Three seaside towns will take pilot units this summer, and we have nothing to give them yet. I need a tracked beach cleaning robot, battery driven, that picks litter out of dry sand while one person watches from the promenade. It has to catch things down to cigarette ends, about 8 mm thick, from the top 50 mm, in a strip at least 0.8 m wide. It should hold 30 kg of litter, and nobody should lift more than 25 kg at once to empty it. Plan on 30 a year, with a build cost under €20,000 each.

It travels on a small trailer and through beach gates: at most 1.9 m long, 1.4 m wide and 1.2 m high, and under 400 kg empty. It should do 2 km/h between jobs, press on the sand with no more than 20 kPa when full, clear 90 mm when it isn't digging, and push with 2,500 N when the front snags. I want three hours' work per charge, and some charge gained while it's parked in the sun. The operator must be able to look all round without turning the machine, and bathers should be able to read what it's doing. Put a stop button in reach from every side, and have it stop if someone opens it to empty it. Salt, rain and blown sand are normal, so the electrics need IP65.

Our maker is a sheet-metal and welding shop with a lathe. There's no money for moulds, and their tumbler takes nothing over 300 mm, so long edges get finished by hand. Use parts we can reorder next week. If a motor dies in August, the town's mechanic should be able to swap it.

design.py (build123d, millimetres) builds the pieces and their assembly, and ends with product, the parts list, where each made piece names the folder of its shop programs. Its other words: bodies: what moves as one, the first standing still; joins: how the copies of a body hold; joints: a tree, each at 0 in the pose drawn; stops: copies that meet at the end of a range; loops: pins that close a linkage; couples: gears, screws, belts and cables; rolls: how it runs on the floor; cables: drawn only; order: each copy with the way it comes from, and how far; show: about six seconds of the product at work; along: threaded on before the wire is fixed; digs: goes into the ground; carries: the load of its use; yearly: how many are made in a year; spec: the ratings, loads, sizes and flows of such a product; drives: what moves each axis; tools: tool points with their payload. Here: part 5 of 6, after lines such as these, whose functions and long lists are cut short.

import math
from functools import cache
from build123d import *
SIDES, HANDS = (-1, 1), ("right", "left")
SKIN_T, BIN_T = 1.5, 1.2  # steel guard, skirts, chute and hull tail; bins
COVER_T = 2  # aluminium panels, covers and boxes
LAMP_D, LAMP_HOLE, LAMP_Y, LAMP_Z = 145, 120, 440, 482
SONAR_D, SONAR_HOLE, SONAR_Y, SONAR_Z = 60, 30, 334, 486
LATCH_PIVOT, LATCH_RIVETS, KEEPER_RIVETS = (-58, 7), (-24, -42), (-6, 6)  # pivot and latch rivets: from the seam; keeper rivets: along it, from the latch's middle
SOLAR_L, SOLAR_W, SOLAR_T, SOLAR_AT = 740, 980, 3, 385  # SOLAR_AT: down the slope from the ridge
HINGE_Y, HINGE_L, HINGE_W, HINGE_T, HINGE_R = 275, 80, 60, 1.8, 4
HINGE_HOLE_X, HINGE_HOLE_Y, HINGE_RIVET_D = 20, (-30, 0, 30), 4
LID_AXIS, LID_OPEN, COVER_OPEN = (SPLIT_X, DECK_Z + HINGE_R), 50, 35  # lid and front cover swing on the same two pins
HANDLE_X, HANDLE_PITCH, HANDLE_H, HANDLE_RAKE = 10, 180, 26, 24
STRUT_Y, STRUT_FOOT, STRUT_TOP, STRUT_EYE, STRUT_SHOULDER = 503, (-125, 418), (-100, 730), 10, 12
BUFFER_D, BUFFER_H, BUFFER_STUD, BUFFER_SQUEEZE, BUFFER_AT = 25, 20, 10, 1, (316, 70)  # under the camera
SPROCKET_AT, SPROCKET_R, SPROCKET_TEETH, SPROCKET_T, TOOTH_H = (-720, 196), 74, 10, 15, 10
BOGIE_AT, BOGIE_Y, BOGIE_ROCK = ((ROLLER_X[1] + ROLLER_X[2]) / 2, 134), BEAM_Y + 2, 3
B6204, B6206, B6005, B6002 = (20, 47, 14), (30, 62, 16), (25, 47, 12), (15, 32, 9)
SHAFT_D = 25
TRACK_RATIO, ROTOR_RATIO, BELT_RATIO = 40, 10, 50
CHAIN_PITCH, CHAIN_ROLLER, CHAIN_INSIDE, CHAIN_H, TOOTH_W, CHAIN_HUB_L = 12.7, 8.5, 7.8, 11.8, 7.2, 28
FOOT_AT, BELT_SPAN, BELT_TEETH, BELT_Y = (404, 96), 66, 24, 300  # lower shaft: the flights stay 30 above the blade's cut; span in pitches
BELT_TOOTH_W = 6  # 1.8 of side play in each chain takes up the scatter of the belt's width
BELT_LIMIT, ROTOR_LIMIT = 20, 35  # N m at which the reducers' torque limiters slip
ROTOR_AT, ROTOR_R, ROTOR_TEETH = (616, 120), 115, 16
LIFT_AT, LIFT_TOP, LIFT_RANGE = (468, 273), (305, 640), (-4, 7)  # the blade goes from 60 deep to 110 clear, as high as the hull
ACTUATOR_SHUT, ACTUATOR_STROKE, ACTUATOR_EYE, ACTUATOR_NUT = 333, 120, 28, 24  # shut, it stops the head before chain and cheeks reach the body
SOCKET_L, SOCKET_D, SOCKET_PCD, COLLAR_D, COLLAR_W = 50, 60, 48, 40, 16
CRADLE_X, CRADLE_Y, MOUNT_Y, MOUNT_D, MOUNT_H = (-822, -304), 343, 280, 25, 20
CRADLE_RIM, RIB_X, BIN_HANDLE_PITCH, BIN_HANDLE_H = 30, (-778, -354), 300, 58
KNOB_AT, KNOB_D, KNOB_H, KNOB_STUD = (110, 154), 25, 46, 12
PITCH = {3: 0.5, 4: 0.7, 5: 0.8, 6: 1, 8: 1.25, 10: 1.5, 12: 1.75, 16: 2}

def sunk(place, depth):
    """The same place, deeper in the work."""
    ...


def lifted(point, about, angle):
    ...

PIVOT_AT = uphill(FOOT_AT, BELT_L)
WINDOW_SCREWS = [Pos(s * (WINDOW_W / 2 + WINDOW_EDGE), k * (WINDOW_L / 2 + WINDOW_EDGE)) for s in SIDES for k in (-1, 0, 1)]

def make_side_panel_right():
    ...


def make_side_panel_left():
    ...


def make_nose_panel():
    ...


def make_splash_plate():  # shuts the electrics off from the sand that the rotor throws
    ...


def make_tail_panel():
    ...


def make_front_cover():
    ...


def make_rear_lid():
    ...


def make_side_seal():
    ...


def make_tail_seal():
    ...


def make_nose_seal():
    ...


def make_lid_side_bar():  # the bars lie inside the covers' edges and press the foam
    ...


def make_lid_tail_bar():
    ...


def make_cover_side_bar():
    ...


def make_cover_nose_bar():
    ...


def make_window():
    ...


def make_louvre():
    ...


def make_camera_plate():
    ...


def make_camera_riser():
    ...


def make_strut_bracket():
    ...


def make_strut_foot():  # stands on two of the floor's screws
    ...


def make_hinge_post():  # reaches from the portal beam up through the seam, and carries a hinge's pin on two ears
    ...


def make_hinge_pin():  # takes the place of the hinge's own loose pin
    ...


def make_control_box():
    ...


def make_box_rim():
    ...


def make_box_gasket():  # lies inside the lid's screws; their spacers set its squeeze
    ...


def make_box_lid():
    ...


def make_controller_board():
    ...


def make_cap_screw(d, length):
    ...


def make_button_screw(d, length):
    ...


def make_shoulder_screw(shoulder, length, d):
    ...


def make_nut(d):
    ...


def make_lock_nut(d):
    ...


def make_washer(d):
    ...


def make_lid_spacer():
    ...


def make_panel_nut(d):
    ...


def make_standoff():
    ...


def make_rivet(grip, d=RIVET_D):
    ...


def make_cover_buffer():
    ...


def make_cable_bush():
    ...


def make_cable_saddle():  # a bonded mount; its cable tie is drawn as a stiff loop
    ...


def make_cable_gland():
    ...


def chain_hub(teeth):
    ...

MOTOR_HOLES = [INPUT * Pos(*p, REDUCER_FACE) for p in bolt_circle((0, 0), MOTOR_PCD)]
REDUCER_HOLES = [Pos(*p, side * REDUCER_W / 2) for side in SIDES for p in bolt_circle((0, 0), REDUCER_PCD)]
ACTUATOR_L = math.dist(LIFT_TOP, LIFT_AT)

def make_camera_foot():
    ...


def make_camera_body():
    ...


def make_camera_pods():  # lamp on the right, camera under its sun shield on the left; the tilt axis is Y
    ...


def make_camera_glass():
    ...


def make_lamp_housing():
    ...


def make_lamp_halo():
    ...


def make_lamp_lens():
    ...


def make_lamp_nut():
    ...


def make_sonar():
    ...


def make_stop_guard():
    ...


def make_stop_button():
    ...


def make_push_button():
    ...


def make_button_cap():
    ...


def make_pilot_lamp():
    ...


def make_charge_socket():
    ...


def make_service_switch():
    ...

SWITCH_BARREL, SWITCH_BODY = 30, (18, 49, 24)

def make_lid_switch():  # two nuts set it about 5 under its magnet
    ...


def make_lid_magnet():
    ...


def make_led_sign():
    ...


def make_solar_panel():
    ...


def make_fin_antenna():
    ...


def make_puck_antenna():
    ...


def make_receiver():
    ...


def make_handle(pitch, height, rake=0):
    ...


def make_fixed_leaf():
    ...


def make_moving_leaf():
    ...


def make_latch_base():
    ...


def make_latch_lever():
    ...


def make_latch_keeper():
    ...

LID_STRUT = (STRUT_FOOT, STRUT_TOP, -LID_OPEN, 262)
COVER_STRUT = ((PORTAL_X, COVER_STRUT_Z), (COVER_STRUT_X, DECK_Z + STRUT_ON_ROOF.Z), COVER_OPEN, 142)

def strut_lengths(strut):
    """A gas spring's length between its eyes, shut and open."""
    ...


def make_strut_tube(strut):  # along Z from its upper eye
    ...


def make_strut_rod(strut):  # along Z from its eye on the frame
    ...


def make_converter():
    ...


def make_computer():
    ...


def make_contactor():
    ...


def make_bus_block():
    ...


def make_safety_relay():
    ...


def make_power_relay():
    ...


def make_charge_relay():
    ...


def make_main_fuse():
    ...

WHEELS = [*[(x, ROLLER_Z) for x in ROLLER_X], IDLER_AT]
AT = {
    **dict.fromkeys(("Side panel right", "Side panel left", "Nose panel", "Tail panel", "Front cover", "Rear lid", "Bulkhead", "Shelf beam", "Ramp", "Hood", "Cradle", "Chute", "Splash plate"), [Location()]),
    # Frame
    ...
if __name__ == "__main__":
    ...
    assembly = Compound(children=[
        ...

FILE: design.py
        *[place * make_converter() for place in AT["Converter 12 V"]],  # Converter 12 V
        *[place * make_converter() for place in AT["Solar charger"]],  # Solar charger
        *[place * make_computer() for place in AT["Computer"]],  # Computer
        *[place * make_contactor() for place in AT["Contactor"]],  # Contactor
        *[place * make_bus_block() for place in AT["Bus block"]],  # Bus block
        *[place * make_safety_relay() for place in AT["Safety relay"]],  # Safety relay
        *[place * make_power_relay() for place in AT["Power relay"]],  # Power relay
        *[place * make_charge_relay() for place in AT["Charge relay"]],  # Charge relay
        *[place * make_main_fuse() for place in AT["Main fuse"]],  # Main fuse
        *[place * make_main_fuse() for place in AT["Branch fuse"]],  # Branch fuse
        *[place * make_cap_screw(5, 8) for place in AT["Fuse screw"]],  # Fuse screw
        *[place * make_control_box() for place in AT["Control box"]],  # Control box
        *[place * make_standoff() for place in AT["Standoff"]],  # Standoff
        *[place * make_controller_board() for place in AT["Controller board"]],  # Controller board
        *[place * make_button_screw(3, 8) for place in AT["Board screw"]],  # Board screw
        *[place * make_cap_screw(5, 8) for place in AT["Sealing screw"]],  # Sealing screw
        *[place * make_box_rim() for place in AT["Box rim"]],  # Box rim
        *[place * make_box_gasket() for place in AT["Box gasket"]],  # Box gasket
        *[place * make_lid_spacer() for place in AT["Box spacer"]],  # Box spacer
        *[place * make_box_lid() for place in AT["Box lid"]],  # Box lid
        *[place * make_button_screw(4, 12) for place in AT["Box screw"]],  # Box screw
        *[place * make_cable_gland() for place in AT["Cable gland"]],  # Cable gland
        *[place * make_panel_nut(20) for place in AT["Gland nut"]],  # Gland nut
        *[place * make_side_panel_right() for place in AT["Side panel right"]],  # Side panel right
        *[place * make_side_panel_left() for place in AT["Side panel left"]],  # Side panel left
        *[place * make_nose_panel() for place in AT["Nose panel"]],  # Nose panel
        *[place * make_splash_plate() for place in AT["Splash plate"]],  # Splash plate
        *[place * make_tail_panel() for place in AT["Tail panel"]],  # Tail panel
        *[place * make_button_screw(6, 20) for place in AT["Floor screw"]],  # Floor screw
        *[place * make_rivet(2 * COVER_T) for place in AT["Tail rivet"]],  # Tail rivet
        *[place * make_side_seal() for place in AT["Side seal"]],  # Side seal
        *[place * make_tail_seal() for place in AT["Tail seal"]],  # Tail seal
        *[place * make_nose_seal() for place in AT["Nose seal"]],  # Nose seal
        *[place * make_cable_saddle() for place in AT["Cable saddle"]],  # Cable saddle
        *[place * make_lid_switch() for place in AT["Lid switch"]],  # Lid switch
        *[place * make_lid_magnet() for place in AT["Lid magnet"]],  # Lid magnet
        *[place * make_lid_switch() for place in AT["Cover switch"]],  # Cover switch
        *[place * make_lid_magnet() for place in AT["Cover magnet"]],  # Cover magnet
        *[place * make_panel_nut(12) for place in AT["Switch nut"]],  # Switch nut
        *[place * make_louvre() for place in AT["Louvre"]],  # Louvre
        *[place * make_button_screw(3, 8) for place in AT["Louvre screw"]],  # Louvre screw
        *[place * make_nut(3) for place in AT["Louvre nut"]],  # Louvre nut
        *[place * make_lamp_housing() for place in AT["Headlight"]],  # Headlight
        *[place * make_lamp_halo() for place in AT["Headlight halo"]],  # Headlight halo
        *[place * make_lamp_lens() for place in AT["Headlight lens"]],  # Headlight lens
        *[place * make_lamp_nut() for place in AT["Headlight nut"]],  # Headlight nut
        *[place * make_sonar() for place in AT["Range sensor"]],  # Range sensor
        *[place * make_panel_nut(SONAR_HOLE) for place in AT["Sensor nut"]],  # Sensor nut
        *[place * make_stop_guard() for place in AT["Stop guard"]],  # Stop guard
        *[place * make_stop_button() for place in AT["Stop button"]],  # Stop button
        *[place * make_pilot_lamp() for place in AT["Pilot lamp"]],  # Pilot lamp
        *[place * make_push_button() for place in AT["Start button"]],  # Start button
        *[place * make_button_cap() for place in AT["Start button cap"]],  # Start button cap
        *[place * make_push_button() for place in AT["Reset button"]],  # Reset button
        *[place * make_button_cap() for place in AT["Reset button cap"]],  # Reset button cap
        *[place * make_push_button() for place in AT["Light button"]],  # Light button
        *[place * make_button_cap() for place in AT["Light button cap"]],  # Light button cap
        *[place * make_panel_nut(22) for place in AT["Button nut"]],  # Button nut
        *[place * make_service_switch() for place in AT["Service switch"]],  # Service switch
        *[place * make_charge_socket() for place in AT["Charge socket"]],  # Charge socket
        *[place * make_latch_base() for place in AT["Latch base"]],  # Latch base
        *[place * make_latch_lever() for place in AT["Latch lever"]],  # Latch lever
        *[place * make_latch_keeper() for place in AT["Latch keeper"]],  # Latch keeper
        *[place * make_rivet(SKIN_T + COVER_T) for place in AT["Latch rivet"]],  # Latch rivet
        *[place * make_rivet(SKIN_T + COVER_T) for place in AT["Keeper rivet"]],  # Keeper rivet
        *[place * make_front_cover() for place in AT["Front cover"]],  # Front cover
        *[place * make_cover_side_bar() for place in AT["Cover side bar"]],  # Cover side bar
        *[place * make_cover_nose_bar() for place in AT["Cover nose bar"]],  # Cover nose bar
        *[place * make_window() for place in AT["Window"]],  # Window
        *[place * make_led_sign() for place in AT["LED sign"]],  # LED sign
        *[place * make_button_screw(3, 12) for place in AT["Window screw"]],  # Window screw
        *[place * make_fin_antenna() for place in AT["Fin antenna"]],  # Fin antenna
        *[place * make_puck_antenna() for place in AT["Puck antenna"]],  # Puck antenna
        *[place * make_receiver() for place in AT["Receiver"]],  # Receiver
        *[place * make_nut(12) for place in AT["Antenna nut"]],  # Antenna nut
        *[place * make_camera_plate() for place in AT["Camera plate"]],  # Camera plate
        *[place * make_cable_bush() for place in AT["Cable bush"]],  # Cable bush
        *[place * make_camera_riser() for place in AT["Camera riser"]],  # Camera riser
        *[place * make_cap_screw(6, 40) for place in AT["Camera screw"]],  # Camera screw
        *[place * make_washer(6) for place in AT["Camera washer"]],  # Camera washer
        *[place * make_lock_nut(6) for place in AT["Camera nut"]],  # Camera nut
        *[place * make_cover_buffer() for place in AT["Cover buffer"]],  # Cover buffer
        *[place * make_cable_saddle() for place in AT["Loom saddle"]],  # Loom saddle
        *[place * make_camera_foot() for place in AT["Camera foot"]],  # Camera foot
        *[place * make_camera_body() for place in AT["Camera body"]],  # Camera body
        *[place * make_camera_pods() for place in AT["Camera pods"]],  # Camera pods
        *[place * make_camera_glass() for place in AT["Camera glass"]],  # Camera glass
        *[place * make_rear_lid() for place in AT["Rear lid"]],  # Rear lid
        *[place * make_lid_side_bar() for place in AT["Lid side bar"]],  # Lid side bar
        *[place * make_lid_tail_bar() for place in AT["Lid tail bar"]],  # Lid tail bar
        *[place * make_solar_panel() for place in AT["Solar panel"]],  # Solar panel
        *[place * make_rivet(SOLAR_T + COVER_T) for place in AT["Solar rivet"]],  # Solar rivet
        *[place * make_handle(HANDLE_PITCH, HANDLE_H, HANDLE_RAKE) for place in AT["Handle"]],  # Handle
        *[place * make_button_screw(5, 10) for place in AT["Handle screw"]],  # Handle screw
        *[place * make_hinge_post() for place in AT["Hinge post"]],  # Hinge post
        *[place * make_hinge_pin() for place in AT["Hinge pin"]],  # Hinge pin
        *[place * make_button_screw(6, 16) for place in AT["Post screw"]],  # Post screw
        *[place * make_fixed_leaf() for place in AT["Fixed leaf"]],  # Fixed leaf
        *[place * make_moving_leaf() for place in AT["Moving leaf"]],  # Moving leaf
        *[place * make_rivet(HINGE_T + COVER_T, HINGE_RIVET_D) for place in AT["Hinge rivet"]],  # Hinge rivet
        *[place * make_strut_bracket() for place in AT["Strut bracket"]],  # Strut bracket
        *[place * make_strut_foot() for place in AT["Strut foot"]],  # Strut foot
        *[place * make_washer(6) for place in AT["Strut washer"]],  # Strut washer
        *[place * make_strut_tube(LID_STRUT) for place in AT["Strut tube"]],  # Strut tube
        *[place * make_strut_rod(LID_STRUT) for place in AT["Strut rod"]],  # Strut rod
        *[place * make_strut_tube(COVER_STRUT) for place in AT["Cover strut tube"]],  # Cover strut tube
        *[place * make_strut_rod(COVER_STRUT) for place in AT["Cover strut rod"]],  # Cover strut rod
        *[place * make_shoulder_screw(8, STRUT_SHOULDER, 6) for place in AT["Strut pin"]],  # Strut pin
        *[place * make_nut(6) for place in AT["Strut nut"]],  # Strut nut
    ])


# ---------------------------------------------------------------- product

S235, S355, DC01, C45, FREE_CUTTING = "mild steel S235", "structural steel S355", "steel DC01", "steel C45", "free-cutting steel 11SMnPb30"
STAINLESS, ALUMINIUM, ACETAL, EPDM = "stainless steel 316", "aluminium 5052-H32", "acetal (POM)", "rubber EPDM"
FOAM = "foam"  # soft semi-closed EPDM sponge, about 10 kPa at a third of its height
WHITE, BLACK, GREY, CAMERA_GREY, ZINC, RUBBER = "white paint", "black paint", "dark grey paint", "#a9c4c4 paint", "zinc steel", "black rubber"

TRACK_MOTOR = "brushless motor 48 V 1000 W 3000 rpm, 80 square, IP65, with encoder and spring-applied 48 V brake with hand release"
ROTOR_MOTOR = "brushless motor 48 V 750 W 3000 rpm, 80 square, IP65, with Hall sensors"
BELT_MOTOR = "brushless motor 48 V 400 W 3000 rpm, 80 square, IP65, with Hall sensors"
REDUCER, LIMITER = "right-angle hypoid reducer, size 50, {}:1, sealed", ", with built-in oil-bath torque limiter set to {} N m"
TRACK_REDUCER = REDUCER.format(TRACK_RATIO)
ROTOR_REDUCER = (REDUCER + LIMITER).format(ROTOR_RATIO, ROTOR_LIMIT)
BELT_REDUCER = (REDUCER + LIMITER).format(BELT_RATIO, BELT_LIMIT)
ACTUATOR = f"electric linear actuator 24 V 4 A, 6000 N, 5 mm/s, stroke {ACTUATOR_STROKE}, shut length {ACTUATOR_SHUT}, self-locking, with built-in CAN driver, current limit, position sensor, end switches and hand crank socket, IP66"
VIBRATOR = "vibration motor 24 V 30 W, 3000 rpm, 300 N, IP65"
PAN_TILT = "pan-tilt camera 24 V 40 W with stepper motors, worm drives and slip ring, IP66"
BEARING_UNIT = "oval flanged bearing unit UCFL205, triple-lip seals, shaft 25, bolts 99 apart"
HEADLIGHT = "LED headlight 5.75 inch with halo, 24 V 20 W, IP67"
PUSH_BUTTON = "panel push button 22 mm, momentary, 5 A, IP65, "
POWER_BUTTON = "panel push button 22 mm, latching, two poles, 60 V 2 A, IP65, green"
LATCH = "toggle latch 75 x 25, wire bail, stainless, 750 N"
HINGE = "loose-pin butt hinge 80 x 60 x 1.8, flat tips, stainless, 20 kg a pair"
GAS_SPRING = "gas spring with eyes 8/18, stroke 200, length 485, 150 N"
COVER_SPRING = "gas spring with eyes 8/18, stroke 80, length 245, 150 N"
GLAND = "nylon cable gland M20 x 1.5 with multi-hole seal, IP68"


def made(folder, material, finish, **more):
    return {"folder": folder, "material": material, "finish": finish, **more}


def standard(name):
    return {"bought": name, "finish": "stainless steel"}


def bought(name, material, finish, grams, *threads, **more):
    return {"bought": name, "material": material, "finish": finish, "grams": grams, **({"threads": threads} if threads else {}), **more}


def sealed_bearing(number, size, grams):
    return bought("ball bearing {}-2RS, {} x {} x {}".format(number, *size), "bearing steel 100Cr6", "steel", grams)


def thread(d, start, end, male=False, pitch=None):
    return {"male": male, "d": d, "pitch": pitch or PITCH[d], "from": list(start), "to": list(end)}


def barrel(d, length):
    return thread(d, (0, 0, 0), (0, 0, -length), True, 1.5)


def handle_threads(pitch):
    return [thread(5, (0, s * pitch / 2, 0), (0, s * pitch / 2, 12)) for s in SIDES]


def sprocket_thread(teeth):
    return thread(6, (-chain_hub(teeth) / 2, 0, CHAIN_HUB_L / 2), (-SHAFT_D / 2, 0, CHAIN_HUB_L / 2))


DECK_STUD = thread(12, (0, 0, 0), (0, 0, -14), True)
REDUCER_THREADS = [*[thread(8, p.position, sunk(p, math.copysign(14, p.position.Z)).position) for p in REDUCER_HOLES], *[thread(6, p.position, sunk(p, 12).position) for p in MOTOR_HOLES]]

# Screws without a lock nut, and set screws, go in with medium threadlocker; it also seals the control box's standoffs
PIECES = {
    # Frame
    "Hull side": made("hull_side", S355, WHITE),
    "Hull tail": made("hull_tail", S235, WHITE),
    "Frame rail": made("frame_rail", S355, BLACK),
    "Cradle tube": made("cradle_tube", S355, BLACK),
    "Axle tube": made("axle_tube", S355, BLACK),
    "Portal post": made("portal_post", S355, BLACK),
    "Portal beam": made("portal_beam", S355, BLACK),
    "Portal brace": made("portal_brace", S355, BLACK),
    "Rail brace": made("rail_brace", S355, BLACK),
    "Tow eye": made("tow_eye", S355, WHITE),
    "Fuse shelf": made("fuse_shelf", S235, BLACK),
    "Mast gusset": made("mast_gusset", S235, BLACK),
    "Mast plate": made("mast_plate", S235, BLACK),
    "Cover switch bracket": made("cover_switch_bracket", S235, BLACK),
    "Strut pad": made("strut_pad", S235, BLACK),
    "Pivot plate": made("pivot_plate", S355, BLACK),
    "Rivet nut": bought("blind rivet nut M6, countersunk head, sheet 1.5-4, stainless", STAINLESS, "stainless steel", 4, thread(6, (0, 0, -6), (0, 0, -12.5)), set=True),
    # Tracks
    "Track beam": made("track_beam", S235, BLACK),
    "Beam mount": made("beam_mount", S235, BLACK),
    "Beam bolt": standard("ISO4017 M12x25"),
    "Carrier bracket": made("carrier_bracket", S235, BLACK),
    "Carrier roller": made("carrier_roller", ACETAL, "black plastic"),
    "Carrier axle": made("carrier_axle", STAINLESS, "stainless steel"),
    "Carrier bearing inner": sealed_bearing(6002, B6002, 10),
    "Carrier bearing outer": sealed_bearing(6002, B6002, 20),
    "Carrier seal": bought("radial shaft seal DIN 3760 AS 15 x 32 x 7", "rubber NBR", RUBBER, 6),
    "Carrier screw": standard("ISO7380 M8x16"),
    "Idler guide": made("idler_guide", S235, BLACK),
    "Tension anchor": made("tension_anchor", S235, BLACK),
    "Idler stem": made("idler_stem", S235, BLACK),
    "Stem cap": made("stem_cap", S235, BLACK, threads=[thread(16, (0, 0, 0), (0, 0, SPROCKET_T))]),
    "Idler fork": made("idler_fork", S235, BLACK),
    "Tension rod": standard("ROD M16x140"),
    "Tension nut": standard("ISO4032 M16"),
    "Roller": made("roller", "aluminium 6061-T6", "black anodised aluminium"),
    "Roller axle": made("roller_axle", C45, ZINC),
    "Roller bearing inner": sealed_bearing(6204, B6204, 35),
    "Roller bearing outer": sealed_bearing(6204, B6204, 71),
    "Sand shield": made("sand_shield", STAINLESS, "chrome"),
    "Roller seal": bought("radial shaft seal DIN 3760 AS 30 x 47 x 7", "rubber NBR", RUBBER, 10),
    "Axle nut": standard("ISO7040 M16"),
    "Bogie spacer": made("bogie_spacer", FREE_CUTTING, ZINC),
    "Bogie plate": made("bogie_plate", S235, BLACK),
    "Bogie pin": made("bogie_pin", STAINLESS, "stainless steel"),
    "Bogie bush": made("bogie_bush", "phosphor bronze", "bronze"),
    "Bogie screw": standard("ISO7380 M10x20"),
    "Sprocket housing": made("sprocket_housing", "aluminium 6061-T6", "black anodised aluminium"),
    "Housing screw": standard("ISO4762 M8x25"),
    "Sprocket bearing inner": sealed_bearing(6206, B6206, 60),
    "Sprocket bearing outer": sealed_bearing(6206, B6206, 140),
    "Shaft seal": bought("radial shaft seal DIN 3760 AS 40 x 62 x 7", "rubber NBR", RUBBER, 16),
    "Sprocket shaft": made("sprocket_shaft", C45, ZINC),
    "Shaft circlip": bought("shaft circlip DIN 471 30 x 1.5, groove 28.6 x 1.6", "spring steel", "blackened steel", 4, flexible=True),
    "Sprocket hub": made("sprocket_hub", C45, "chrome"),
    "Track sprocket": made("track_sprocket", S355, BLACK),
    "Sprocket screw": standard("ISO4762 M8x22"),
    "End washer": made("end_washer", S235, ZINC),
    "End bolt": standard("ISO4017 M12x25"),
    "Rubber track": bought("rubber track belt 150 x 50 x 48, steel cord and cores", "rubber NR", RUBBER, 10500),
    # Drives
    "Track reducer": bought(TRACK_REDUCER, "aluminium A380", "dark grey paint", 2500, *REDUCER_THREADS),
    "Track reducer output": bought(TRACK_REDUCER, "case-hardening steel 16MnCr5", "steel", 1100),

    "Track reducer input": bought(TRACK_REDUCER, "case-hardening steel 16MnCr5", "steel", 400),
    "Track motor": bought(TRACK_MOTOR, "aluminium and copper", BLACK, 2700),
    "Track motor rotor": bought(TRACK_MOTOR, "steel", "steel", 1200),
    "Rotor reducer": bought(ROTOR_REDUCER, "aluminium A380", "dark grey paint", 2550, *REDUCER_THREADS),
    "Rotor reducer output": bought(ROTOR_REDUCER, "case-hardening steel 16MnCr5", "steel", 1850),
    "Rotor reducer input": bought(ROTOR_REDUCER, "case-hardening steel 16MnCr5", "steel", 400),
    "Rotor motor": bought(ROTOR_MOTOR, "aluminium and copper", BLACK, 2200),
    "Rotor motor rotor": bought(ROTOR_MOTOR, "steel", "steel", 1000),
    "Belt reducer": bought(BELT_REDUCER, "aluminium A380", "dark grey paint", 2550, *REDUCER_THREADS),
    "Belt reducer output": bought(BELT_REDUCER, "case-hardening steel 16MnCr5", "steel", 1300),
    "Belt reducer input": bought(BELT_REDUCER, "case-hardening steel 16MnCr5", "steel", 400),
    "Belt motor": bought(BELT_MOTOR, "aluminium and copper", BLACK, 1500),
    "Belt motor rotor": bought(BELT_MOTOR, "steel", "steel", 700),
    "Track brake": bought(TRACK_MOTOR, "steel", "zinc steel", 700),
    "Track encoder": bought(TRACK_MOTOR, "PA6", "black plastic", 100),
    "Motor screw": standard("ISO4762 M6x18"),
    "Reducer screw": standard("ISO7380 M8x16"),
    "Long key": bought("parallel key DIN6885 A 8 x 7 x 40, steel C45", C45, "bright steel", 17),
    "Short key": bought("parallel key DIN6885 A 8 x 7 x 25, steel C45", C45, "bright steel", 10),
    # Head
    "Conveyor rail": made("conveyor_rail", S235, GREY),
    "Cheek right": made("cheek_right", S235, GREY),
    "Cheek left": made("cheek_left", S235, GREY),
    "Head tie": made("head_tie", S235, GREY),
    "Rail stay": made("rail_stay", S235, GREY),
    "Ramp": made("ramp", S235, GREY),
    "Ramp rib": made("ramp_rib", S235, GREY),
    "Funnel right": made("funnel_right", S235, GREY),
    "Funnel left": made("funnel_left", S235, GREY),
    "Blade": made("blade", "wear steel 450 HB", GREY),
    "Blade screw": standard("ISO10642 M5x10"),
    "Ramp flap": made("ramp_flap", "rubber NR", RUBBER),
    "Flap bar": made("flap_bar", STAINLESS, "stainless steel"),
    "Flap screw": standard("ISO7380 M5x12"),
    "Chain guide": made("chain_guide", ACETAL, "black plastic"),
    "Guide screw": standard("ISO7380 M6x20"),
    "Belt runner": made("belt_runner", ACETAL, "black plastic"),
    "Runner screw": standard("ISO4762 M5x16"),
    "Chain skirt": made("chain_skirt", DC01, GREY),
    "Skirt nose": made("skirt_nose", DC01, GREY),
    "Trunnion": made("trunnion", STAINLESS, "stainless steel"),
    "Trunnion screw": standard("ISO4762 M5x14"),
    "Top bearing inner": sealed_bearing(6005, B6005, 27),
    "Top bearing outer": sealed_bearing(6005, B6005, 53),
    "Pivot bush": made("pivot_bush", ACETAL, "white plastic"),
    "Bush plate": made("bush_plate", STAINLESS, "stainless steel"),
    "Bush screw": standard("ISO7380 M6x20"),
    "Top shaft": made("top_shaft", STAINLESS, "stainless steel"),
    "Foot shaft": made("foot_shaft", STAINLESS, "stainless steel"),
    "Rotor shaft": made("rotor_shaft", STAINLESS, "stainless steel"),
    "Drive stub": made("drive_stub", STAINLESS, "stainless steel"),
    "Idle stub": made("idle_stub", STAINLESS, "stainless steel"),
    "Shaft spacer": made("shaft_spacer", STAINLESS, "stainless steel"),
    "Belt sprocket": bought(f"sprocket 08B-1, 24 teeth, bore 25, keyway 8, teeth faced to {BELT_TOOTH_W} wide, stainless", STAINLESS, "stainless steel", 750, sprocket_thread(BELT_TEETH)),
    "Rotor sprocket": bought("sprocket 08B-1, 16 teeth, bore 25, keyway 8", C45, "blackened steel", 330, sprocket_thread(ROTOR_TEETH)),
    "Set screw": standard("ISO4026 M6x10"),
    "Sieve belt": bought("chain-edge rod conveyor belt, stainless 08B chains, 6 mm glass-fibre rods, 600 wide, 156 pitches, with polyurethane flights on 8 mm rods", "GRP and stainless steel", "dark grey steel", 9600),
    "Rotor chain": bought("roller chain 08B-1, simplex, 64 pitches", "steel", "blackened steel", 570),
    "Bearing unit": bought(BEARING_UNIT, "cast iron", BLACK, 535),
    "Bearing unit ring": bought(BEARING_UNIT, "bearing steel 100Cr6", "bright steel", 86),
    "Unit washer": standard("ISO7089 M12"),
    "Unit bolt": standard("ISO4017 M12x40"),
    "Unit nut": standard("ISO7040 M12"),
    "Take-up lug": made("take_up_lug", S235, GREY),
    "Take-up bolt": standard("ISO4017 M8x40"),
    "Take-up nut": standard("ISO4032 M8"),
    "Torque post": made("torque_post", S235, GREY),
    "Torque plate": made("torque_plate", S235, GREY),
    "Torque screw": standard("ISO4762 M8x16"),
    "Comb bar": made("comb_bar", STAINLESS, "stainless steel"),
    "Tine comb": made("tine_comb", "rubber NR", RUBBER),
    "Comb screw": standard("ISO7380 M5x25"),
    "Hood": made("hood", ALUMINIUM, WHITE),
    "Hood cleat": made("hood_cleat", S235, GREY),
    "Cleat screw": standard("ISO7380 M5x10"),
    "Hood screw": standard("ISO7380 M5x10"),
    "Edge strip": made("edge_strip", EPDM, RUBBER),
    "Guard face": made("guard_face", DC01, WHITE),
    "Guard band": made("guard_band", DC01, WHITE),
    "Guard tab": made("guard_tab", S235, WHITE),
    "Guard rib": made("guard_rib", DC01, WHITE),
    "Guard screw": standard("ISO4762 M5x8"),
    "Lift bar": made("lift_bar", "alloy steel 42CrMo4", "chrome"),
    "Bar socket": made("bar_socket", FREE_CUTTING, "blackened steel"),
    "Socket washer": standard("ISO7089 M6"),
    "Socket screw": standard("ISO4762 M6x16"),
    "Shaft collar": bought("shaft collar DIN 705 A 25", "steel", "blackened steel", 90, thread(6, (COLLAR_D / 2, 0, COLLAR_W / 2), (SHAFT_D / 2, 0, COLLAR_W / 2))),
    "Actuator": bought(ACTUATOR, "aluminium and steel", BLACK, 1500),
    "Actuator rod": bought(ACTUATOR, STAINLESS, "dark grey steel", 600),
    "Actuator pin": bought("shoulder screw ISO7379 10 x 40, M8", STAINLESS, "stainless steel", 38, thread(8, (0, 0, -40), (0, 0, -53), True)),
    "Pin nut": standard("ISO7040 M8"),
    # Bin
    "Rubber mount": bought("rubber buffer mount 25 x 20 M6, two studs 18 mm", "steel and rubber", RUBBER, 30, thread(6, (0, 0, 0), (0, 0, -18), True), thread(6, (0, 0, MOUNT_H), (0, 0, MOUNT_H + 18), True)),
    "Cradle": made("cradle", S235, BLACK),
    "Cradle rib": made("cradle_rib", S235, BLACK),
    "Cradle nut": standard("ISO7040 M6"),
    "Shaker": bought(VIBRATOR, "aluminium A380", "blue paint", 800),
    "Shaker rotor": bought(VIBRATOR, "steel", "steel", 400),
    "Shaker screw": standard("ISO7380 M5x16"),
    "Shaker nut": standard("ISO7040 M5"),
    "Bin": made("bin", STAINLESS, "stainless steel"),
    "Bin handle": bought("bow handle 300 x 58, M5, stainless, with rubber grip", STAINLESS, BLACK, 280, *handle_threads(BIN_HANDLE_PITCH)),
    "Bin screw": standard("ISO7380 M5x10"),
    "Bin knob": bought("captive star knob 25 with tall hub, stainless stud M6 x 12 with locking patch", "PA6-GF30 and stainless steel", "black plastic", 18, thread(6, (0, 0, 0), (0, 0, -KNOB_STUD), True)),
    "Knob clinch nut": standard("CLINCH M6"),
    "Chute": made("chute", STAINLESS, "stainless steel"),
    "Chute screw": standard("ISO7380 M5x12"),
    "Chute nut": standard("ISO7040 M5"),
    # Electrics
    "Battery tray": made("battery_tray", ALUMINIUM, "aluminium"),
    "Battery": bought("LiFePO4 battery 24 V 100 Ah, IP65, with 150 A fuse, protection board, thermistor, isolated CAN and keyed plugs, for series use", "steel", "dark blue paint", 21000),
    "Battery strap": made("battery_strap", ALUMINIUM, "aluminium"),
    "Battery pad": made("battery_pad", FOAM, RUBBER),
    "Battery screw": standard("ISO4762 M6x20"),
    "Bulkhead": made("bulkhead", ALUMINIUM, "aluminium"),
    "Bulkhead screw": standard("ISO7380 M6x16"),
    "Grommet": bought("rubber grommet for a 40 mm hole, 40 x 32, 2 mm panel", "rubber", RUBBER, 5),
    "Bay clinch nut": standard("CLINCH M5"),
    "Bay screw": standard("ISO4762 M5x8"),
    "Shelf beam": made("shelf_beam", ALUMINIUM, "aluminium"),
    "Shelf clinch nut": standard("CLINCH M5"),
    "Shelf screw": standard("ISO4762 M5x8"),
    "Shelf rib": made("shelf_rib", ALUMINIUM, "aluminium"),
    "Shelf hanger": made("shelf_hanger", STAINLESS, "stainless steel"),
    "Hanger screw": standard("ISO4762 M5x12"),
    "Motor driver": bought("brushless motor driver 48 V, 30 A, 75 A peak, CAN, 48 V brake output, IP67", "aluminium", "black anodised aluminium", 700),
    "Converter 24 V": bought("DC-DC converter 48 V to 24 V, 15 A, fused, IP67", "aluminium", "aluminium", 300),
    "Converter 12 V": bought("DC-DC converter 48 V to 12 V, 15 A, fused, IP67", "aluminium", "aluminium", 300),
    "Solar charger": bought("MPPT boost solar charge controller 48 V, 150 W, IP67", "aluminium", "aluminium", 300),
    "Computer": bought("fanless navigation computer 12 V 25 W with inertial sensor, 4G router and radio receiver, IP65", "aluminium", "dark grey paint", 1200),
    "Contactor": bought("sealed contactor 48 V 200 A with precharge and mirror contact, coil 24 V 3 W, IP67", "PA6-GF30", "black plastic", 400),
    "Bus block": bought("two-pole bus bar block 58 V 200 A, seven ways, IP67", "PA6-GF30", "black plastic", 380),
    "Safety relay": bought("safety relay 24 V, two channels with cross-fault detection, monitored reset and feedback, 3 NO 8 A, IP67", "PA6-GF30", "yellow plastic", 400),
    "Power relay": bought("sealed DC relay 58 V 30 A with 30 s off-delay, fused 48 V coil, IP67", "PA6-GF30", "black plastic", 180),
    "Charge relay": bought("sealed DC relay 58 V 40 A, coil 12 V 2 W, IP67", "PA6-GF30", "black plastic", 120),
    "Main fuse": bought("fuse 100 A 58 V in sealed holder with a second outlet, IP67", "PA6-GF30", "red plastic", 140),
    "Branch fuse": bought("fuse 40 A 58 V in sealed holder, IP67", "PA6-GF30", "black plastic", 130),
    "Fuse screw": standard("ISO4762 M5x8"),
    "Control box": made("control_box", ALUMINIUM, "aluminium"),
    "Standoff": standard("STANDOFF M3x8"),
    "Controller board": made("controller_board", "FR4", "green"),
    "Board screw": standard("ISO7380 M3x8"),
    "Sealing screw": bought("sealing screw M5 x 8, socket cap, O-ring under the head", STAINLESS, "stainless steel", 3, thread(5, (0, 0, 0), (0, 0, -8), True)),
    "Box rim": made("box_rim", ALUMINIUM, "aluminium"),
    "Box gasket": made("box_gasket", FOAM, RUBBER),
    "Box spacer": bought("spacer 8 x 4.3 x 2, aluminium", "aluminium", "aluminium", 0.2),
    "Box lid": made("box_lid", ALUMINIUM, "aluminium"),
    "Box screw": standard("ISO7380 M4x12"),
    "Cable gland": bought(GLAND, "PA6", "light grey plastic", 13, thread(20, (0, 0, 0), (0, 0, -9), True, 1.5)),
    "Gland nut": bought("locknut M20 x 1.5", "PA6", "light grey plastic", 2, thread(20, (0, 0, 0), (0, 0, 5), False, 1.5)),
    # Body
    "Side panel right": made("side_panel_right", ALUMINIUM, WHITE),
    "Side panel left": made("side_panel_left", ALUMINIUM, WHITE),
    "Nose panel": made("nose_panel", ALUMINIUM, WHITE),
    "Splash plate": made("splash_plate", ALUMINIUM, WHITE),
    "Tail panel": made("tail_panel", ALUMINIUM, WHITE),
    "Floor screw": standard("ISO7380 M6x20"),
    "Tail rivet": bought("blind rivet 3.2 x 8, dome, stainless", STAINLESS, "stainless steel", 0.6, set=True),
    "Side seal": made("side_seal", FOAM, RUBBER),
    "Tail seal": made("tail_seal", FOAM, RUBBER),
    "Nose seal": made("nose_seal", FOAM, RUBBER),
    "Cable saddle": bought("bonded cable tie mount with its tie", "PA6", "black plastic", 3),
    "Lid switch": bought("non-contact coded magnetic safety sensor, two channels, 24 V, range 10, M12 panel mount, IP67", "PA6-GF30", "black plastic", 60, barrel(12, SWITCH_BARREL)),
    "Lid magnet": bought("coded magnet 20 x 10 for a safety sensor, potted", "PA6-GF30", "black plastic", 8),
    "Cover switch": bought("non-contact coded magnetic safety sensor, two channels, 24 V, range 10, M12 panel mount, IP67", "PA6-GF30", "black plastic", 60, barrel(12, SWITCH_BARREL)),
    "Cover magnet": bought("coded magnet 20 x 10 for a safety sensor, potted", "PA6-GF30", "black plastic", 8),
    "Switch nut": bought("panel nut M12 x 1.5", "nickel brass", "nickel", 5, thread(12, (0, 0, 0), (0, 0, 5), False, 1.5)),
    "Louvre": made("louvre", "PA12", WHITE),
    "Louvre screw": standard("ISO7380 M3x8"),
    "Louvre nut": standard("ISO4032 M3"),
    "Headlight": bought(HEADLIGHT, "aluminium A380", "dark grey steel", 550, thread(LAMP_HOLE, (0, 0, 0), (0, 0, -22), True, 2)),
    "Headlight halo": bought(HEADLIGHT, "PC", "#ffd9a0 plastic", 20),
    "Headlight lens": bought(HEADLIGHT, "glass", "chrome", 70),
    "Headlight nut": bought("ring nut M120 x 2", "aluminium", "aluminium", 60, thread(LAMP_HOLE, (0, 0, 0), (0, 0, 8), False, 2)),
    "Range sensor": bought("ultrasonic range sensor 24 V, RS-485, M30, IP67", "PA6", "black plastic", 70, barrel(SONAR_HOLE, 30)),
    "Sensor nut": bought("panel nut M30 x 1.5", "PA6", "black plastic", 3, thread(SONAR_HOLE, (0, 0, 0), (0, 0, 5), False, 1.5)),
    "Stop guard": bought("guard collar for a 22 mm stop button", "PA6", "yellow plastic", 15),
    "Stop button": bought("emergency stop button 22 mm, 32 mm head, twist release, 2 NC, IP65", "PA6", "red plastic", 50, barrel(22, 16)),
    "Pilot lamp": bought("pilot lamp 22 mm, LED 24 V, IP65", "PC", "red plastic", 18, barrel(22, 16)),
    "Start button": bought(POWER_BUTTON, STAINLESS, "stainless steel", 30, barrel(22, 16)),
    "Start button cap": bought(POWER_BUTTON, "PC", "dark green plastic", 1),
    "Reset button": bought(PUSH_BUTTON + "blue", STAINLESS, "stainless steel", 30, barrel(22, 16)),
    "Reset button cap": bought(PUSH_BUTTON + "blue", "PC", "blue plastic", 1),
    "Light button": bought(PUSH_BUTTON + "plain", STAINLESS, "stainless steel", 30, barrel(22, 16)),
    "Light button cap": bought(PUSH_BUTTON + "plain", STAINLESS, "stainless steel", 1),
    "Button nut": bought("panel nut M22 x 1.5", "nickel brass", "nickel", 6, thread(22, (0, 0, 0), (0, 0, 5), False, 1.5)),
    "Service switch": bought("battery isolator switch 48 V 250 A with auxiliary contact, M30 panel mount, IP67", "PA6-GF30", "red plastic", 120, barrel(SONAR_HOLE, 30)),
    "Charge socket": bought("charging socket 58 V 30 A with pilot pins and cap, M30 panel mount, IP67", "PA6-GF30", "black plastic", 60, barrel(SONAR_HOLE, 30)),
    "Latch base": bought(LATCH, STAINLESS, "dark grey steel", 12),
    "Latch lever": bought(LATCH, STAINLESS, "dark grey steel", 25),
    "Latch keeper": bought("catch plate for toggle latch 75, stainless", STAINLESS, "dark grey steel", 5),
    "Latch rivet": bought("blind rivet 3.2 x 8, dome, stainless", STAINLESS, "stainless steel", 0.6, set=True),
    "Keeper rivet": bought("blind rivet 3.2 x 8, dome, stainless", STAINLESS, "stainless steel", 0.6, set=True),
    "Front cover": made("front_cover", ALUMINIUM, WHITE),
    "Cover side bar": made("cover_side_bar", ALUMINIUM, WHITE),
    "Cover nose bar": made("cover_nose_bar", ALUMINIUM, WHITE),
    "Window": made("window", "acrylic", "#101a2c plastic"),
    "LED sign": bought("LED matrix sign 24 V 15 W, RS-485, IP65", "aluminium", "black plastic", 900, *[thread(3, p.position, sunk(p, 10).position) for p in WINDOW_SCREWS]),
    "Window screw": standard("ISO7380 M3x12"),
    "Fin antenna": bought("shark-fin 4G and Wi-Fi antenna, M12 stud, IP67", "ASA", "white plastic", 120, DECK_STUD),
    "Puck antenna": bought("puck antenna for the remote control, M12 stud, IP67", "ASA", "black plastic", 50, DECK_STUD),
    "Receiver": bought("satellite receiver 12 V with radio aerial, M12 stud, IP67", "ASA", "black plastic", 180, DECK_STUD),
    "Antenna nut": standard("ISO4032 M12"),
    "Camera plate": made("camera_plate", ALUMINIUM, BLACK),
    "Cable bush": bought("push-in rubber cable bush for a 24 mm hole, 14 long", "rubber", RUBBER, 3),
    "Camera riser": made("camera_riser", ACETAL, "black plastic"),
    "Camera screw": standard("ISO4762 M6x40"),
    "Camera washer": standard("ISO7089 M6"),
    "Camera nut": standard("ISO7040 M6"),
    "Cover buffer": bought("rubber bump stop 25 x 20, stainless stud M6 x 10", "rubber NR", RUBBER, 20, thread(6, (0, 0, 0), (0, 0, -BUFFER_STUD), True)),
    "Loom saddle": bought("bonded cable tie mount with its tie", "PA6", "black plastic", 3),
    "Camera foot": bought(PAN_TILT, "aluminium A380", CAMERA_GREY, 1900),
    "Camera body": bought(PAN_TILT, "aluminium A380", CAMERA_GREY, 2400),
    "Camera pods": bought(PAN_TILT, "aluminium A380", CAMERA_GREY, 2300),
    "Camera glass": bought(PAN_TILT, "glass", "#101a2c plastic", 18),
    "Rear lid": made("rear_lid", ALUMINIUM, WHITE),
    "Lid side bar": made("lid_side_bar", ALUMINIUM, WHITE),
    "Lid tail bar": made("lid_tail_bar", ALUMINIUM, WHITE),
    "Solar panel": bought("semi-flexible solar panel 120 W 18 V, 740 x 980, IP67", "laminate", "#34506e plastic", 2400),
    "Solar rivet": bought("blind rivet 3.2 x 10, dome, stainless", STAINLESS, "stainless steel", 0.6, set=True),
    "Handle": bought("raked bow handle 180 x 26, M5, with rubber grip", "aluminium", BLACK, 70, *handle_threads(HANDLE_PITCH)),
    "Handle screw": standard("ISO7380 M5x10"),
    "Hinge post": made("hinge_post", STAINLESS, "stainless steel"),
    "Hinge pin": made("hinge_pin", STAINLESS, "stainless steel"),
    "Post screw": standard("ISO7380 M6x16"),
    "Fixed leaf": bought(HINGE, STAINLESS, "stainless steel", 54),
    "Moving leaf": bought(HINGE, STAINLESS, "stainless steel", 36),
    "Hinge rivet": bought("blind rivet 4 x 8, dome, stainless", STAINLESS, "stainless steel", 1, set=True),
    "Strut bracket": made("strut_bracket", ALUMINIUM, WHITE),
    "Strut foot": made("strut_foot", S235, BLACK),
    "Strut washer": standard("ISO7089 M6"),
    "Strut tube": bought(GAS_SPRING, S235, BLACK, 158),
    "Strut rod": bought(GAS_SPRING, "steel", "chrome", 115),
    "Cover strut tube": bought(COVER_SPRING, S235, BLACK, 90),
    "Cover strut rod": bought(COVER_SPRING, "steel", "chrome", 70),
    "Strut pin": bought("shoulder screw ISO7379 8 x 12, M6", STAINLESS, "stainless steel", 12, thread(6, (0, 0, -12), (0, 0, -23), True)),
    "Strut nut": standard("ISO4032 M6"),
}


# ---------------------------------------------------------------- what moves, and what is joined

def copies(*names, share=(0, 1)):
    """The copies of these pieces; share (k, n) takes the k-th of n equal shares of each."""
    k, n = share
    return [f"{name}-{i + 1}" for name in names for i in range(len(AT[name]) * k // n, len(AT[name]) * (k + 1) // n)]


def some(name, *numbers):
    return [f"{name}-{k}" for k in numbers]


def strut_pins(*numbers):
    return [copy for name in ("Strut washer", "Strut pin", "Strut nut") for copy in some(name, *numbers)]


def place_of(copy):
    name, k = copy.rsplit("-", 1)
    return AT[name][int(k) - 1]


def numbers(vector):
    return [round(v, 4) for v in vector]


def spot(copy, x=0, y=0, z=0):
    """A point of a copy, from its own coordinates."""
    return numbers((place_of(copy) * Pos(x, y, z)).position)


def way_of(copy, x=0, y=0, z=1):
    return numbers((place_of(copy) * Pos(x, y, z)).position - place_of(copy).position)


def hinge(name, on, copy, axis=(0, 1, 0), **more):
    """A hinge through a copy's origin; it moves the body of the same name."""
    return {"name": name, "type": "hinge", "on": on, "moves": name, "at": spot(copy), "axis": list(axis), **more}


def joined(how, first, *others):
    return [[first, other, how] for other in others]


def reducer_couple(output, prefix, k, ratio):
    return {"follows": f"{output} motor", "drive": output, "ratio": ratio, "between": [f"{prefix} reducer input-{k}", f"{prefix} reducer output-{k}"], "unit": True}


WHEEL_NAMES = ("rear roller", "rear bogie roller", "front bogie roller", "front roller", "idler")
LATCH_NAMES = [f"{hand} {which} latch" for which in ("rear", "middle", "front") for hand in HANDS]
LATCH_OPEN, TILT_RANGE = 60, 60
STROKE_RANGE = [round(math.dist(LIFT_TOP, lifted(LIFT_AT, PIVOT_AT, a)) - ACTUATOR_L, 1) for a in LIFT_RANGE[::-1]]

HEAD_WELDMENT = copies("Conveyor rail", "Cheek right", "Cheek left", "Head tie", "Rail stay", "Ramp", "Ramp rib", "Funnel right", "Funnel left", "Chain skirt", "Skirt nose", "Torque post", "Take-up lug")
BODIES = {
    "frame": copies("Hull side"),
    "head": HEAD_WELDMENT + copies("Blade", "Blade screw", "Ramp flap", "Flap bar", "Flap screw", "Chain guide", "Guide screw", "Belt runner", "Runner screw", "Trunnion", "Trunnion screw", "Top bearing outer", "Sieve belt", "Rotor chain", "Bearing unit",
                                   "Unit washer", "Unit bolt", "Unit nut", "Take-up bolt", "Take-up nut", "Torque plate", "Torque screw", "Reducer screw", "Rotor reducer", "Rotor motor", "Belt reducer",
                                   "Belt motor", "Hood", "Hood cleat", "Cleat screw", "Hood screw", "Edge strip", "Guard face", "Guard band", "Guard tab", "Guard rib", "Guard screw", "Lift bar",
                                   "Bar socket", "Socket washer", "Socket screw", "Shaft collar") + copies("Motor screw", share=(1, 2)) + some("Set screw", 7, 8, 9, 10),
    "actuator": ["Actuator-1"],
    "lift": ["Actuator rod-1"],
    "conveyor": copies("Top shaft", "Shaft spacer", "Top bearing inner", "Belt reducer output") + some("Belt sprocket", 1, 2) + some("Set screw", 1, 2) + some("Short key", 1, 2) + ["Long key-5"],
    "conveyor motor": copies("Belt reducer input", "Belt motor rotor"),
    "conveyor foot": ["Foot shaft-1"] + some("Bearing unit ring", 1, 2) + some("Belt sprocket", 3, 4) + some("Set screw", 3, 4) + some("Short key", 3, 4),
    "rotor drive": ["Rotor reducer output-1", "Rotor sprocket-1", "Set screw-5", "Short key-6"],
    "rotor drive motor": copies("Rotor reducer input", "Rotor motor rotor"),
    "rotor": copies("Rotor shaft", "Drive stub", "Idle stub", "Comb bar", "Tine comb", "Comb screw") + some("Bearing unit ring", 3, 4) + ["Rotor sprocket-2", "Set screw-6", "Short key-5"],
    "shaker": ["Shaker rotor-1"],
    "pan": ["Camera body-1"],
    "tilt": copies("Camera pods", "Camera glass"),
    "lid": copies("Rear lid", "Lid side bar", "Lid tail bar", "Lid magnet", "Solar panel", "Solar rivet", "Handle", "Handle screw", "Moving leaf") + some("Strut bracket", 1, 2) + strut_pins(3, 4) + some("Latch keeper", 1, 2, 3, 4)
    + copies("Hinge rivet", share=(1, 2)) + copies("Keeper rivet")[:8],
    "cover": copies("Front cover", "Cover side bar", "Cover nose bar", "Cover magnet", "Fin antenna", "Puck antenna", "Receiver", "Antenna nut", "Camera plate", "Cable bush", "Camera riser",
                    "Camera screw", "Camera washer", "Camera nut", "Camera foot", "Fixed leaf") + ["Window-1", "LED sign-1"] + copies("Window screw", share=(0, 4)) + some("Strut bracket", 3, 4) + strut_pins(5, 6) + some("Latch keeper", 5, 6) + some("Loom saddle", 1, 2)
    + copies("Hinge rivet", share=(0, 2)) + copies("Keeper rivet")[8:],
    **{name: [lever] for name, lever in zip(LATCH_NAMES, copies("Latch lever"))},
}
JOINTS = [
    hinge("head", "frame", "Top shaft-1", (0, -1, 0), range=list(LIFT_RANGE)),
    hinge("actuator", "frame", "Actuator-1"),
    {"name": "lift", "type": "slide", "on": "actuator", "moves": "lift", "at": spot("Actuator rod-1"), "axis": way_of("Actuator rod-1", z=-1), "range": STROKE_RANGE},
    hinge("conveyor", "head", "Top shaft-1", (0, -1, 0)),
    hinge("conveyor motor", "head", "Belt motor-1", way_of("Belt motor-1")),
    hinge("conveyor foot", "head", "Foot shaft-1", (0, -1, 0)),
    hinge("rotor drive", "head", "Rotor sprocket-1"),
    hinge("rotor drive motor", "head", "Rotor motor-1", way_of("Rotor motor-1")),
    hinge("rotor", "head", "Rotor shaft-1"),
    hinge("shaker", "frame", "Shaker rotor-1"),
    {**hinge("cover", "frame", "Hinge pin-1", (0, -1, 0), range=[0, COVER_OPEN]), "after": dict.fromkeys(LATCH_NAMES[4:], LATCH_OPEN), "holds_by": ["Cover strut rod-1", "Cover strut tube-1"]},
    hinge("pan", "cover", "Camera body-1", (0, 0, 1)),
    hinge("tilt", "pan", "Camera pods-1", way_of("Camera pods-1", 0, -1, 0), range=[-TILT_RANGE, TILT_RANGE]),
    *[{**hinge(name, "frame", lever, way_of(lever, 1, 0, 0), range=[0, LATCH_OPEN]), "at": spot(lever, 0, *LATCH_PIVOT), "holds_by": [lever, keeper]}
      for name, lever, keeper in zip(LATCH_NAMES, copies("Latch lever"), copies("Latch keeper"))],
    {**hinge("lid", "frame", "Moving leaf-1", range=[0, LID_OPEN]), "at": [LID_AXIS[0], 0, LID_AXIS[1]], "after": dict.fromkeys(LATCH_NAMES[:4], LATCH_OPEN), "holds_by": ["Strut rod-1", "Strut tube-1"]},
]
# The gas springs lift the unlatched lid (74 N m against its 49), and hold it open at their damped ends (53 against 36).
# The front cover opens over the electrics in the same way, with camera, sign and antennas on it (41 against 27, and 28 against 19).
STOP_LIST = [{"joint": "lid", "at": LID_OPEN, "between": ["Strut rod-1", "Strut tube-1"]}, {"joint": "cover", "at": COVER_OPEN, "between": ["Cover strut rod-1", "Cover strut tube-1"]}]
LOOPS = [{"between": ["lift", "head"], "at": spot("Lift bar-1"), "axis": [0, 1, 0]}]
COUPLES = [
    reducer_couple("conveyor", "Belt", 1, BELT_RATIO),
    reducer_couple("rotor drive", "Rotor", 1, ROTOR_RATIO),
    {"follows": "conveyor foot", "drive": "conveyor", "between": ["Belt sprocket-3", "Belt sprocket-1"], "belt": "Sieve belt-1"},
    {"follows": "conveyor foot", "drive": "conveyor", "between": ["Belt sprocket-4", "Belt sprocket-2"], "belt": "Sieve belt-1"},
    {"follows": "rotor", "drive": "rotor drive", "between": ["Rotor sprocket-2", "Rotor sprocket-1"], "belt": "Rotor chain-1"},
]
# Belt and rotor get no more than their limiters pass. Their drivers stop when the current has stood at that torque for a second
DRIVES = [
    {"joint": "lift", "by": ["Actuator-1", "Actuator rod-1"], "rated": 6000, "peak": 6000, "speed": 5, "brake": True},
    {"joint": "conveyor", "by": ["Belt motor-1", "Belt motor rotor-1"], "rated": BELT_LIMIT, "peak": BELT_LIMIT, "speed": 360},
    {"joint": "rotor drive", "by": ["Rotor motor-1", "Rotor motor rotor-1"], "rated": 20, "peak": ROTOR_LIMIT, "speed": 1800},
    {"joint": "shaker", "by": ["Shaker-1", "Shaker rotor-1"], "rated": 0.095, "peak": 0.3, "speed": 18000},
    {"joint": "pan", "by": ["Camera foot-1", "Camera body-1"], "rated": 3, "peak": 5, "speed": 40, "brake": True},
    {"joint": "tilt", "by": ["Camera body-1", "Camera pods-1"], "rated": 3, "peak": 5, "speed": 20, "brake": True},
]
# Steel is MIG welded and aluminium TIG welded, long seams in stitches; foam has its own adhesive, and the saddles are bonded with epoxy
JOINS = [
    *[join for side in copies("Hull side") for join in joined("weld", side, "Hull tail-1", *copies("Cradle tube", "Axle tube"))],
    *joined("weld", "Ramp-1", "Ramp rib-1"),
    *[join for tube_end in ("Mast gusset-1", "Mast gusset-2") for join in joined("weld", tube_end, "Portal beam-1", "Mast plate-1")],
    *joined("weld", "Cradle tube-2", *copies("Pivot plate")),
    *joined("weld", "Hull side-1", "Fuse shelf-1"),
    *joined("weld", "Portal beam-1", "Cover switch bracket-1"),
    *joined("weld", "Cradle-1", "Cradle rib-1"),
    *joined("weld", "Guard band-1", *copies("Guard face", "Guard tab", "Guard rib")),
    *joined("weld", "Nose panel-1", "Side panel right-1", "Side panel left-1", "Splash plate-1"),
    *joined("weld", "Rear lid-1", *some("Strut bracket", 1, 2), *copies("Lid side bar", "Lid tail bar")),
    *joined("weld", "Front cover-1", *some("Strut bracket", 3, 4), *copies("Cover side bar", "Cover nose bar")),
    *joined("weld", "Bulkhead-1", *copies("Shelf rib")),
    *joined("weld", "Control box-1", "Box rim-1"),
    *joined("weld", "Conveyor rail-2", *copies("Torque post")),
    *joined("weld", "Rotor shaft-1", "Drive stub-1", "Idle stub-1"),
    *joined("glue", "Hood-1", "Edge strip-1"),
    *joined("glue", "Rear lid-1", "Lid magnet-1"),
    *joined("glue", "Front cover-1", "Cover magnet-1"),
    *joined("glue", "Front cover-1", *some("Loom saddle", 1, 2)),
    *joined("glue", "Portal beam-1", "Loom saddle-3"),
    *joined("glue", "Tail panel-1", "Tail seal-1", *copies("Cable saddle")[13:]),
    *joined("glue", "Nose panel-1", "Nose seal-1"),
    *joined("glue", "Box rim-1", "Box gasket-1"),
    *joined("glue", "Cradle tube-2", *some("Cable saddle", 11, 12)),
    *joined("glue", "Battery tray-2", "Cable saddle-13"),
    *joined("press", "Top shaft-1", *copies("Top bearing inner")),  # the shaft is ground to k5 and drawn at its nominal size
    *joined("press", "Camera plate-1", "Cable bush-1"),
    # Clinch nuts and standoffs are pressed in until the sheet flows into their grooves
    *joined("press", "Bulkhead-1", *copies("Bay clinch nut")),
    *joined("press", "Cradle-1", *copies("Knob clinch nut")),
    *joined("press", "Control box-1", *copies("Standoff")),
    *joined("press", "Shelf beam-1", *copies("Shelf clinch nut")),
]

for k, hand in enumerate(HANDS):
    n, half = k + 1, (k, 2)
    track, bogie = f"{hand} track", f"{hand} bogie"
    wheel = lambda w, *names: copies(*names, share=(k * len(WHEELS) + w, 2 * len(WHEELS)))
    BODIES[track] = copies("Sprocket shaft", "Shaft circlip", "Sprocket hub", "Track sprocket", "Sprocket screw", "End washer", "End bolt", "Sprocket bearing inner", "Track reducer output", share=half) + some("Long key", 2 * n - 1, 2 * n)
    BODIES[f"{track} motor"] = copies("Track reducer input", "Track motor rotor", share=half)
    BODIES[bogie] = copies("Bogie plate", "Bogie pin", "Bogie screw", "Bogie spacer", share=half) + [c for w in (1, 2) for c in wheel(w, "Roller axle", "Roller bearing inner", "Sand shield", "Axle nut")]
    BODIES[f"{hand} carrier"] = copies("Carrier roller", "Carrier bearing outer", "Carrier seal", share=half)
    # The ground rocks the bogie, until its spacers meet the beam's lower edge
    JOINTS += [hinge(track, "frame", f"Track sprocket-{n}"), hinge(f"{track} motor", "frame", f"Track motor-{n}", way_of(f"Track motor-{n}")),
               hinge(bogie, "frame", f"Bogie pin-{n}", range=[-BOGIE_ROCK, BOGIE_ROCK], holds_by="load"), hinge(f"{hand} carrier", "frame", f"Carrier roller-{n}")]
    for piece, lifts, sizes in (("Strut", "lid", LID_STRUT), ("Cover strut", "cover", COVER_STRUT)):
        strut, rod, case, (shut, full) = f"{hand} {piece.lower()}", f"{piece} rod-{n}", f"{piece} tube-{n}", strut_lengths(sizes)
        BODIES[strut], BODIES[f"{strut} stroke"] = [rod], [case]
        JOINTS += [hinge(strut, "frame", rod), {"name": f"{strut} stroke", "type": "slide", "on": strut, "moves": f"{strut} stroke", "at": spot(rod), "axis": way_of(rod), "range": [0, round(full - shut, 1)]}]
        LOOPS.append({"between": [f"{strut} stroke", lifts], "at": spot(case), "axis": [0, 1, 0]})
    DRIVES.append({"joint": track, "by": [f"Track motor-{n}", f"Track motor rotor-{n}"], "rated": 100, "peak": 200, "speed": 450, "brake": True})
    COUPLES += [reducer_couple(track, "Track", n, TRACK_RATIO),
                {"follows": f"{hand} carrier", "drive": track, "between": [f"Carrier roller-{n}", f"Track sprocket-{n}"], "belt": f"Rubber track-{n}"}]
    for w, name in enumerate(WHEEL_NAMES):
        roller, *rings = BODIES[f"{hand} {name}"] = wheel(w, "Roller", "Roller bearing outer", "Roller seal")
        JOINTS.append(hinge(f"{hand} {name}", bogie if "bogie" in name else "frame", roller))
        COUPLES.append({"follows": f"{hand} {name}", "drive": track, "between": [roller, f"Track sprocket-{n}"], "belt": f"Rubber track-{n}"})
        JOINS += joined("press", roller, *rings)
    JOINS += [*joined("weld", f"Frame rail-{n}", f"Hull side-{n}", f"Portal post-{n}"), *joined("weld", f"Portal post-{n}", "Portal beam-1", f"Portal brace-{n}", f"Strut pad-{n}"),
              *joined("weld", f"Hinge post-{n}", f"Hinge pin-{n}"),
              *joined("weld", f"Hull side-{n}", f"Portal brace-{n}", f"Rail brace-{n}", f"Tow eye-{n}"), *joined("weld", f"Frame rail-{n}", f"Rail brace-{n}"),
              *joined("weld", f"Track beam-{n}", *copies("Beam mount", "Carrier bracket", "Idler guide", "Tension anchor", share=half)),
              *joined("weld", f"Idler stem-{n}", f"Stem cap-{n}", f"Idler fork-{n}"),
              *joined("press", f"Track beam-{n}", *copies("Bogie bush", share=half)), *joined("press", *BODIES[f"{hand} carrier"]),
              *joined("press", f"Sprocket housing-{n}", *copies("Shaft seal", "Sprocket bearing outer", share=half)),
              *joined("weld", f"Conveyor rail-{n}", "Head tie-1", "Ramp-1", f"Funnel {hand}-1", f"Chain skirt-{n}", f"Take-up lug-{n}", *copies("Rail stay")),
              *joined("weld", f"Skirt nose-{n}", f"Conveyor rail-{n}", f"Chain skirt-{n}"), *joined("weld", "Ramp rib-1", f"Conveyor rail-{n}"),
              *joined("weld", f"Cheek {hand}-1", "Head tie-1", f"Funnel {hand}-1"), *joined("glue", f"Side panel {hand}-1", f"Side seal-{n}", *copies("Cable saddle")[k:10:2]),
              *joined("glue", f"Battery strap-{n}", *copies("Battery pad", share=half)), *joined("glue", f"Trunnion-{n}", f"Top bearing outer-{n}")]


# ---------------------------------------------------------------- order of assembly

ABOVE, BELOW, AHEAD, ASTERN, RIGHT, LEFT = (0, 0, 1), (0, 0, -1), (1, 0, 0), (-1, 0, 0), (0, -1, 0), (0, 1, 0)


def first(*what):
    return [{"put": list(what)}]


def put(what, way, travel=80):
    return [{"put": what if isinstance(what, list) else [what], "from": numbers(way), "travel": travel}]


def lead(what, *path):
    """A step of several moves, given from the place outward."""
    return [{"put": what if isinstance(what, list) else [what], "path": [numbers(move) for move in path]}]


def push(what, travel=50, axis=(0, 0, 1)):
    """Copies that come along their own axis; those that come the same way are one step."""
    ways = {}
    for copy in copies(what) if isinstance(what, str) else what:
        ways.setdefault(tuple(way_of(copy, *axis)), []).append(copy)
    return [step for way, those in ways.items() for step in put(those, way, travel)]


def units(*names, share=(0, 1), travel=50):
    """Bought units of several pieces, each along its own axis."""
    return [step for unit in zip(*[copies(name, share=share) for name in names]) for step in put(list(unit), way_of(unit[0]), travel)]


def group(name, *steps):
    return [{"group": name, "steps": sum(steps, [])}]


def gearmotor(prefix, k, screws):
    extras = some("Track brake", k) + some("Track encoder", k) if prefix == "Track" else []
    return (first(*[f"{prefix} reducer{part}-{k}" for part in ("", " output", " input")])
            + put([f"{prefix} motor-{k}", f"{prefix} motor rotor-{k}", *extras], way_of(f"{prefix} motor-{k}"), 50) + push(copies("Motor screw", share=(screws, 4)), 20))


def roller_steps(k):
    two = lambda *names: copies(*names, share=(k, 2 * len(WHEELS)))
    near, far = ([two(name)[i] for name in ("Roller bearing inner", "Roller bearing outer")] for i in (0, 1))
    return group(f"roller {k + 1}", first(*two("Roller axle")), put(near, RIGHT), put(two("Roller"), LEFT, 140), put(far, LEFT), push(two("Roller seal"), 60), push(two("Sand shield"), 60))
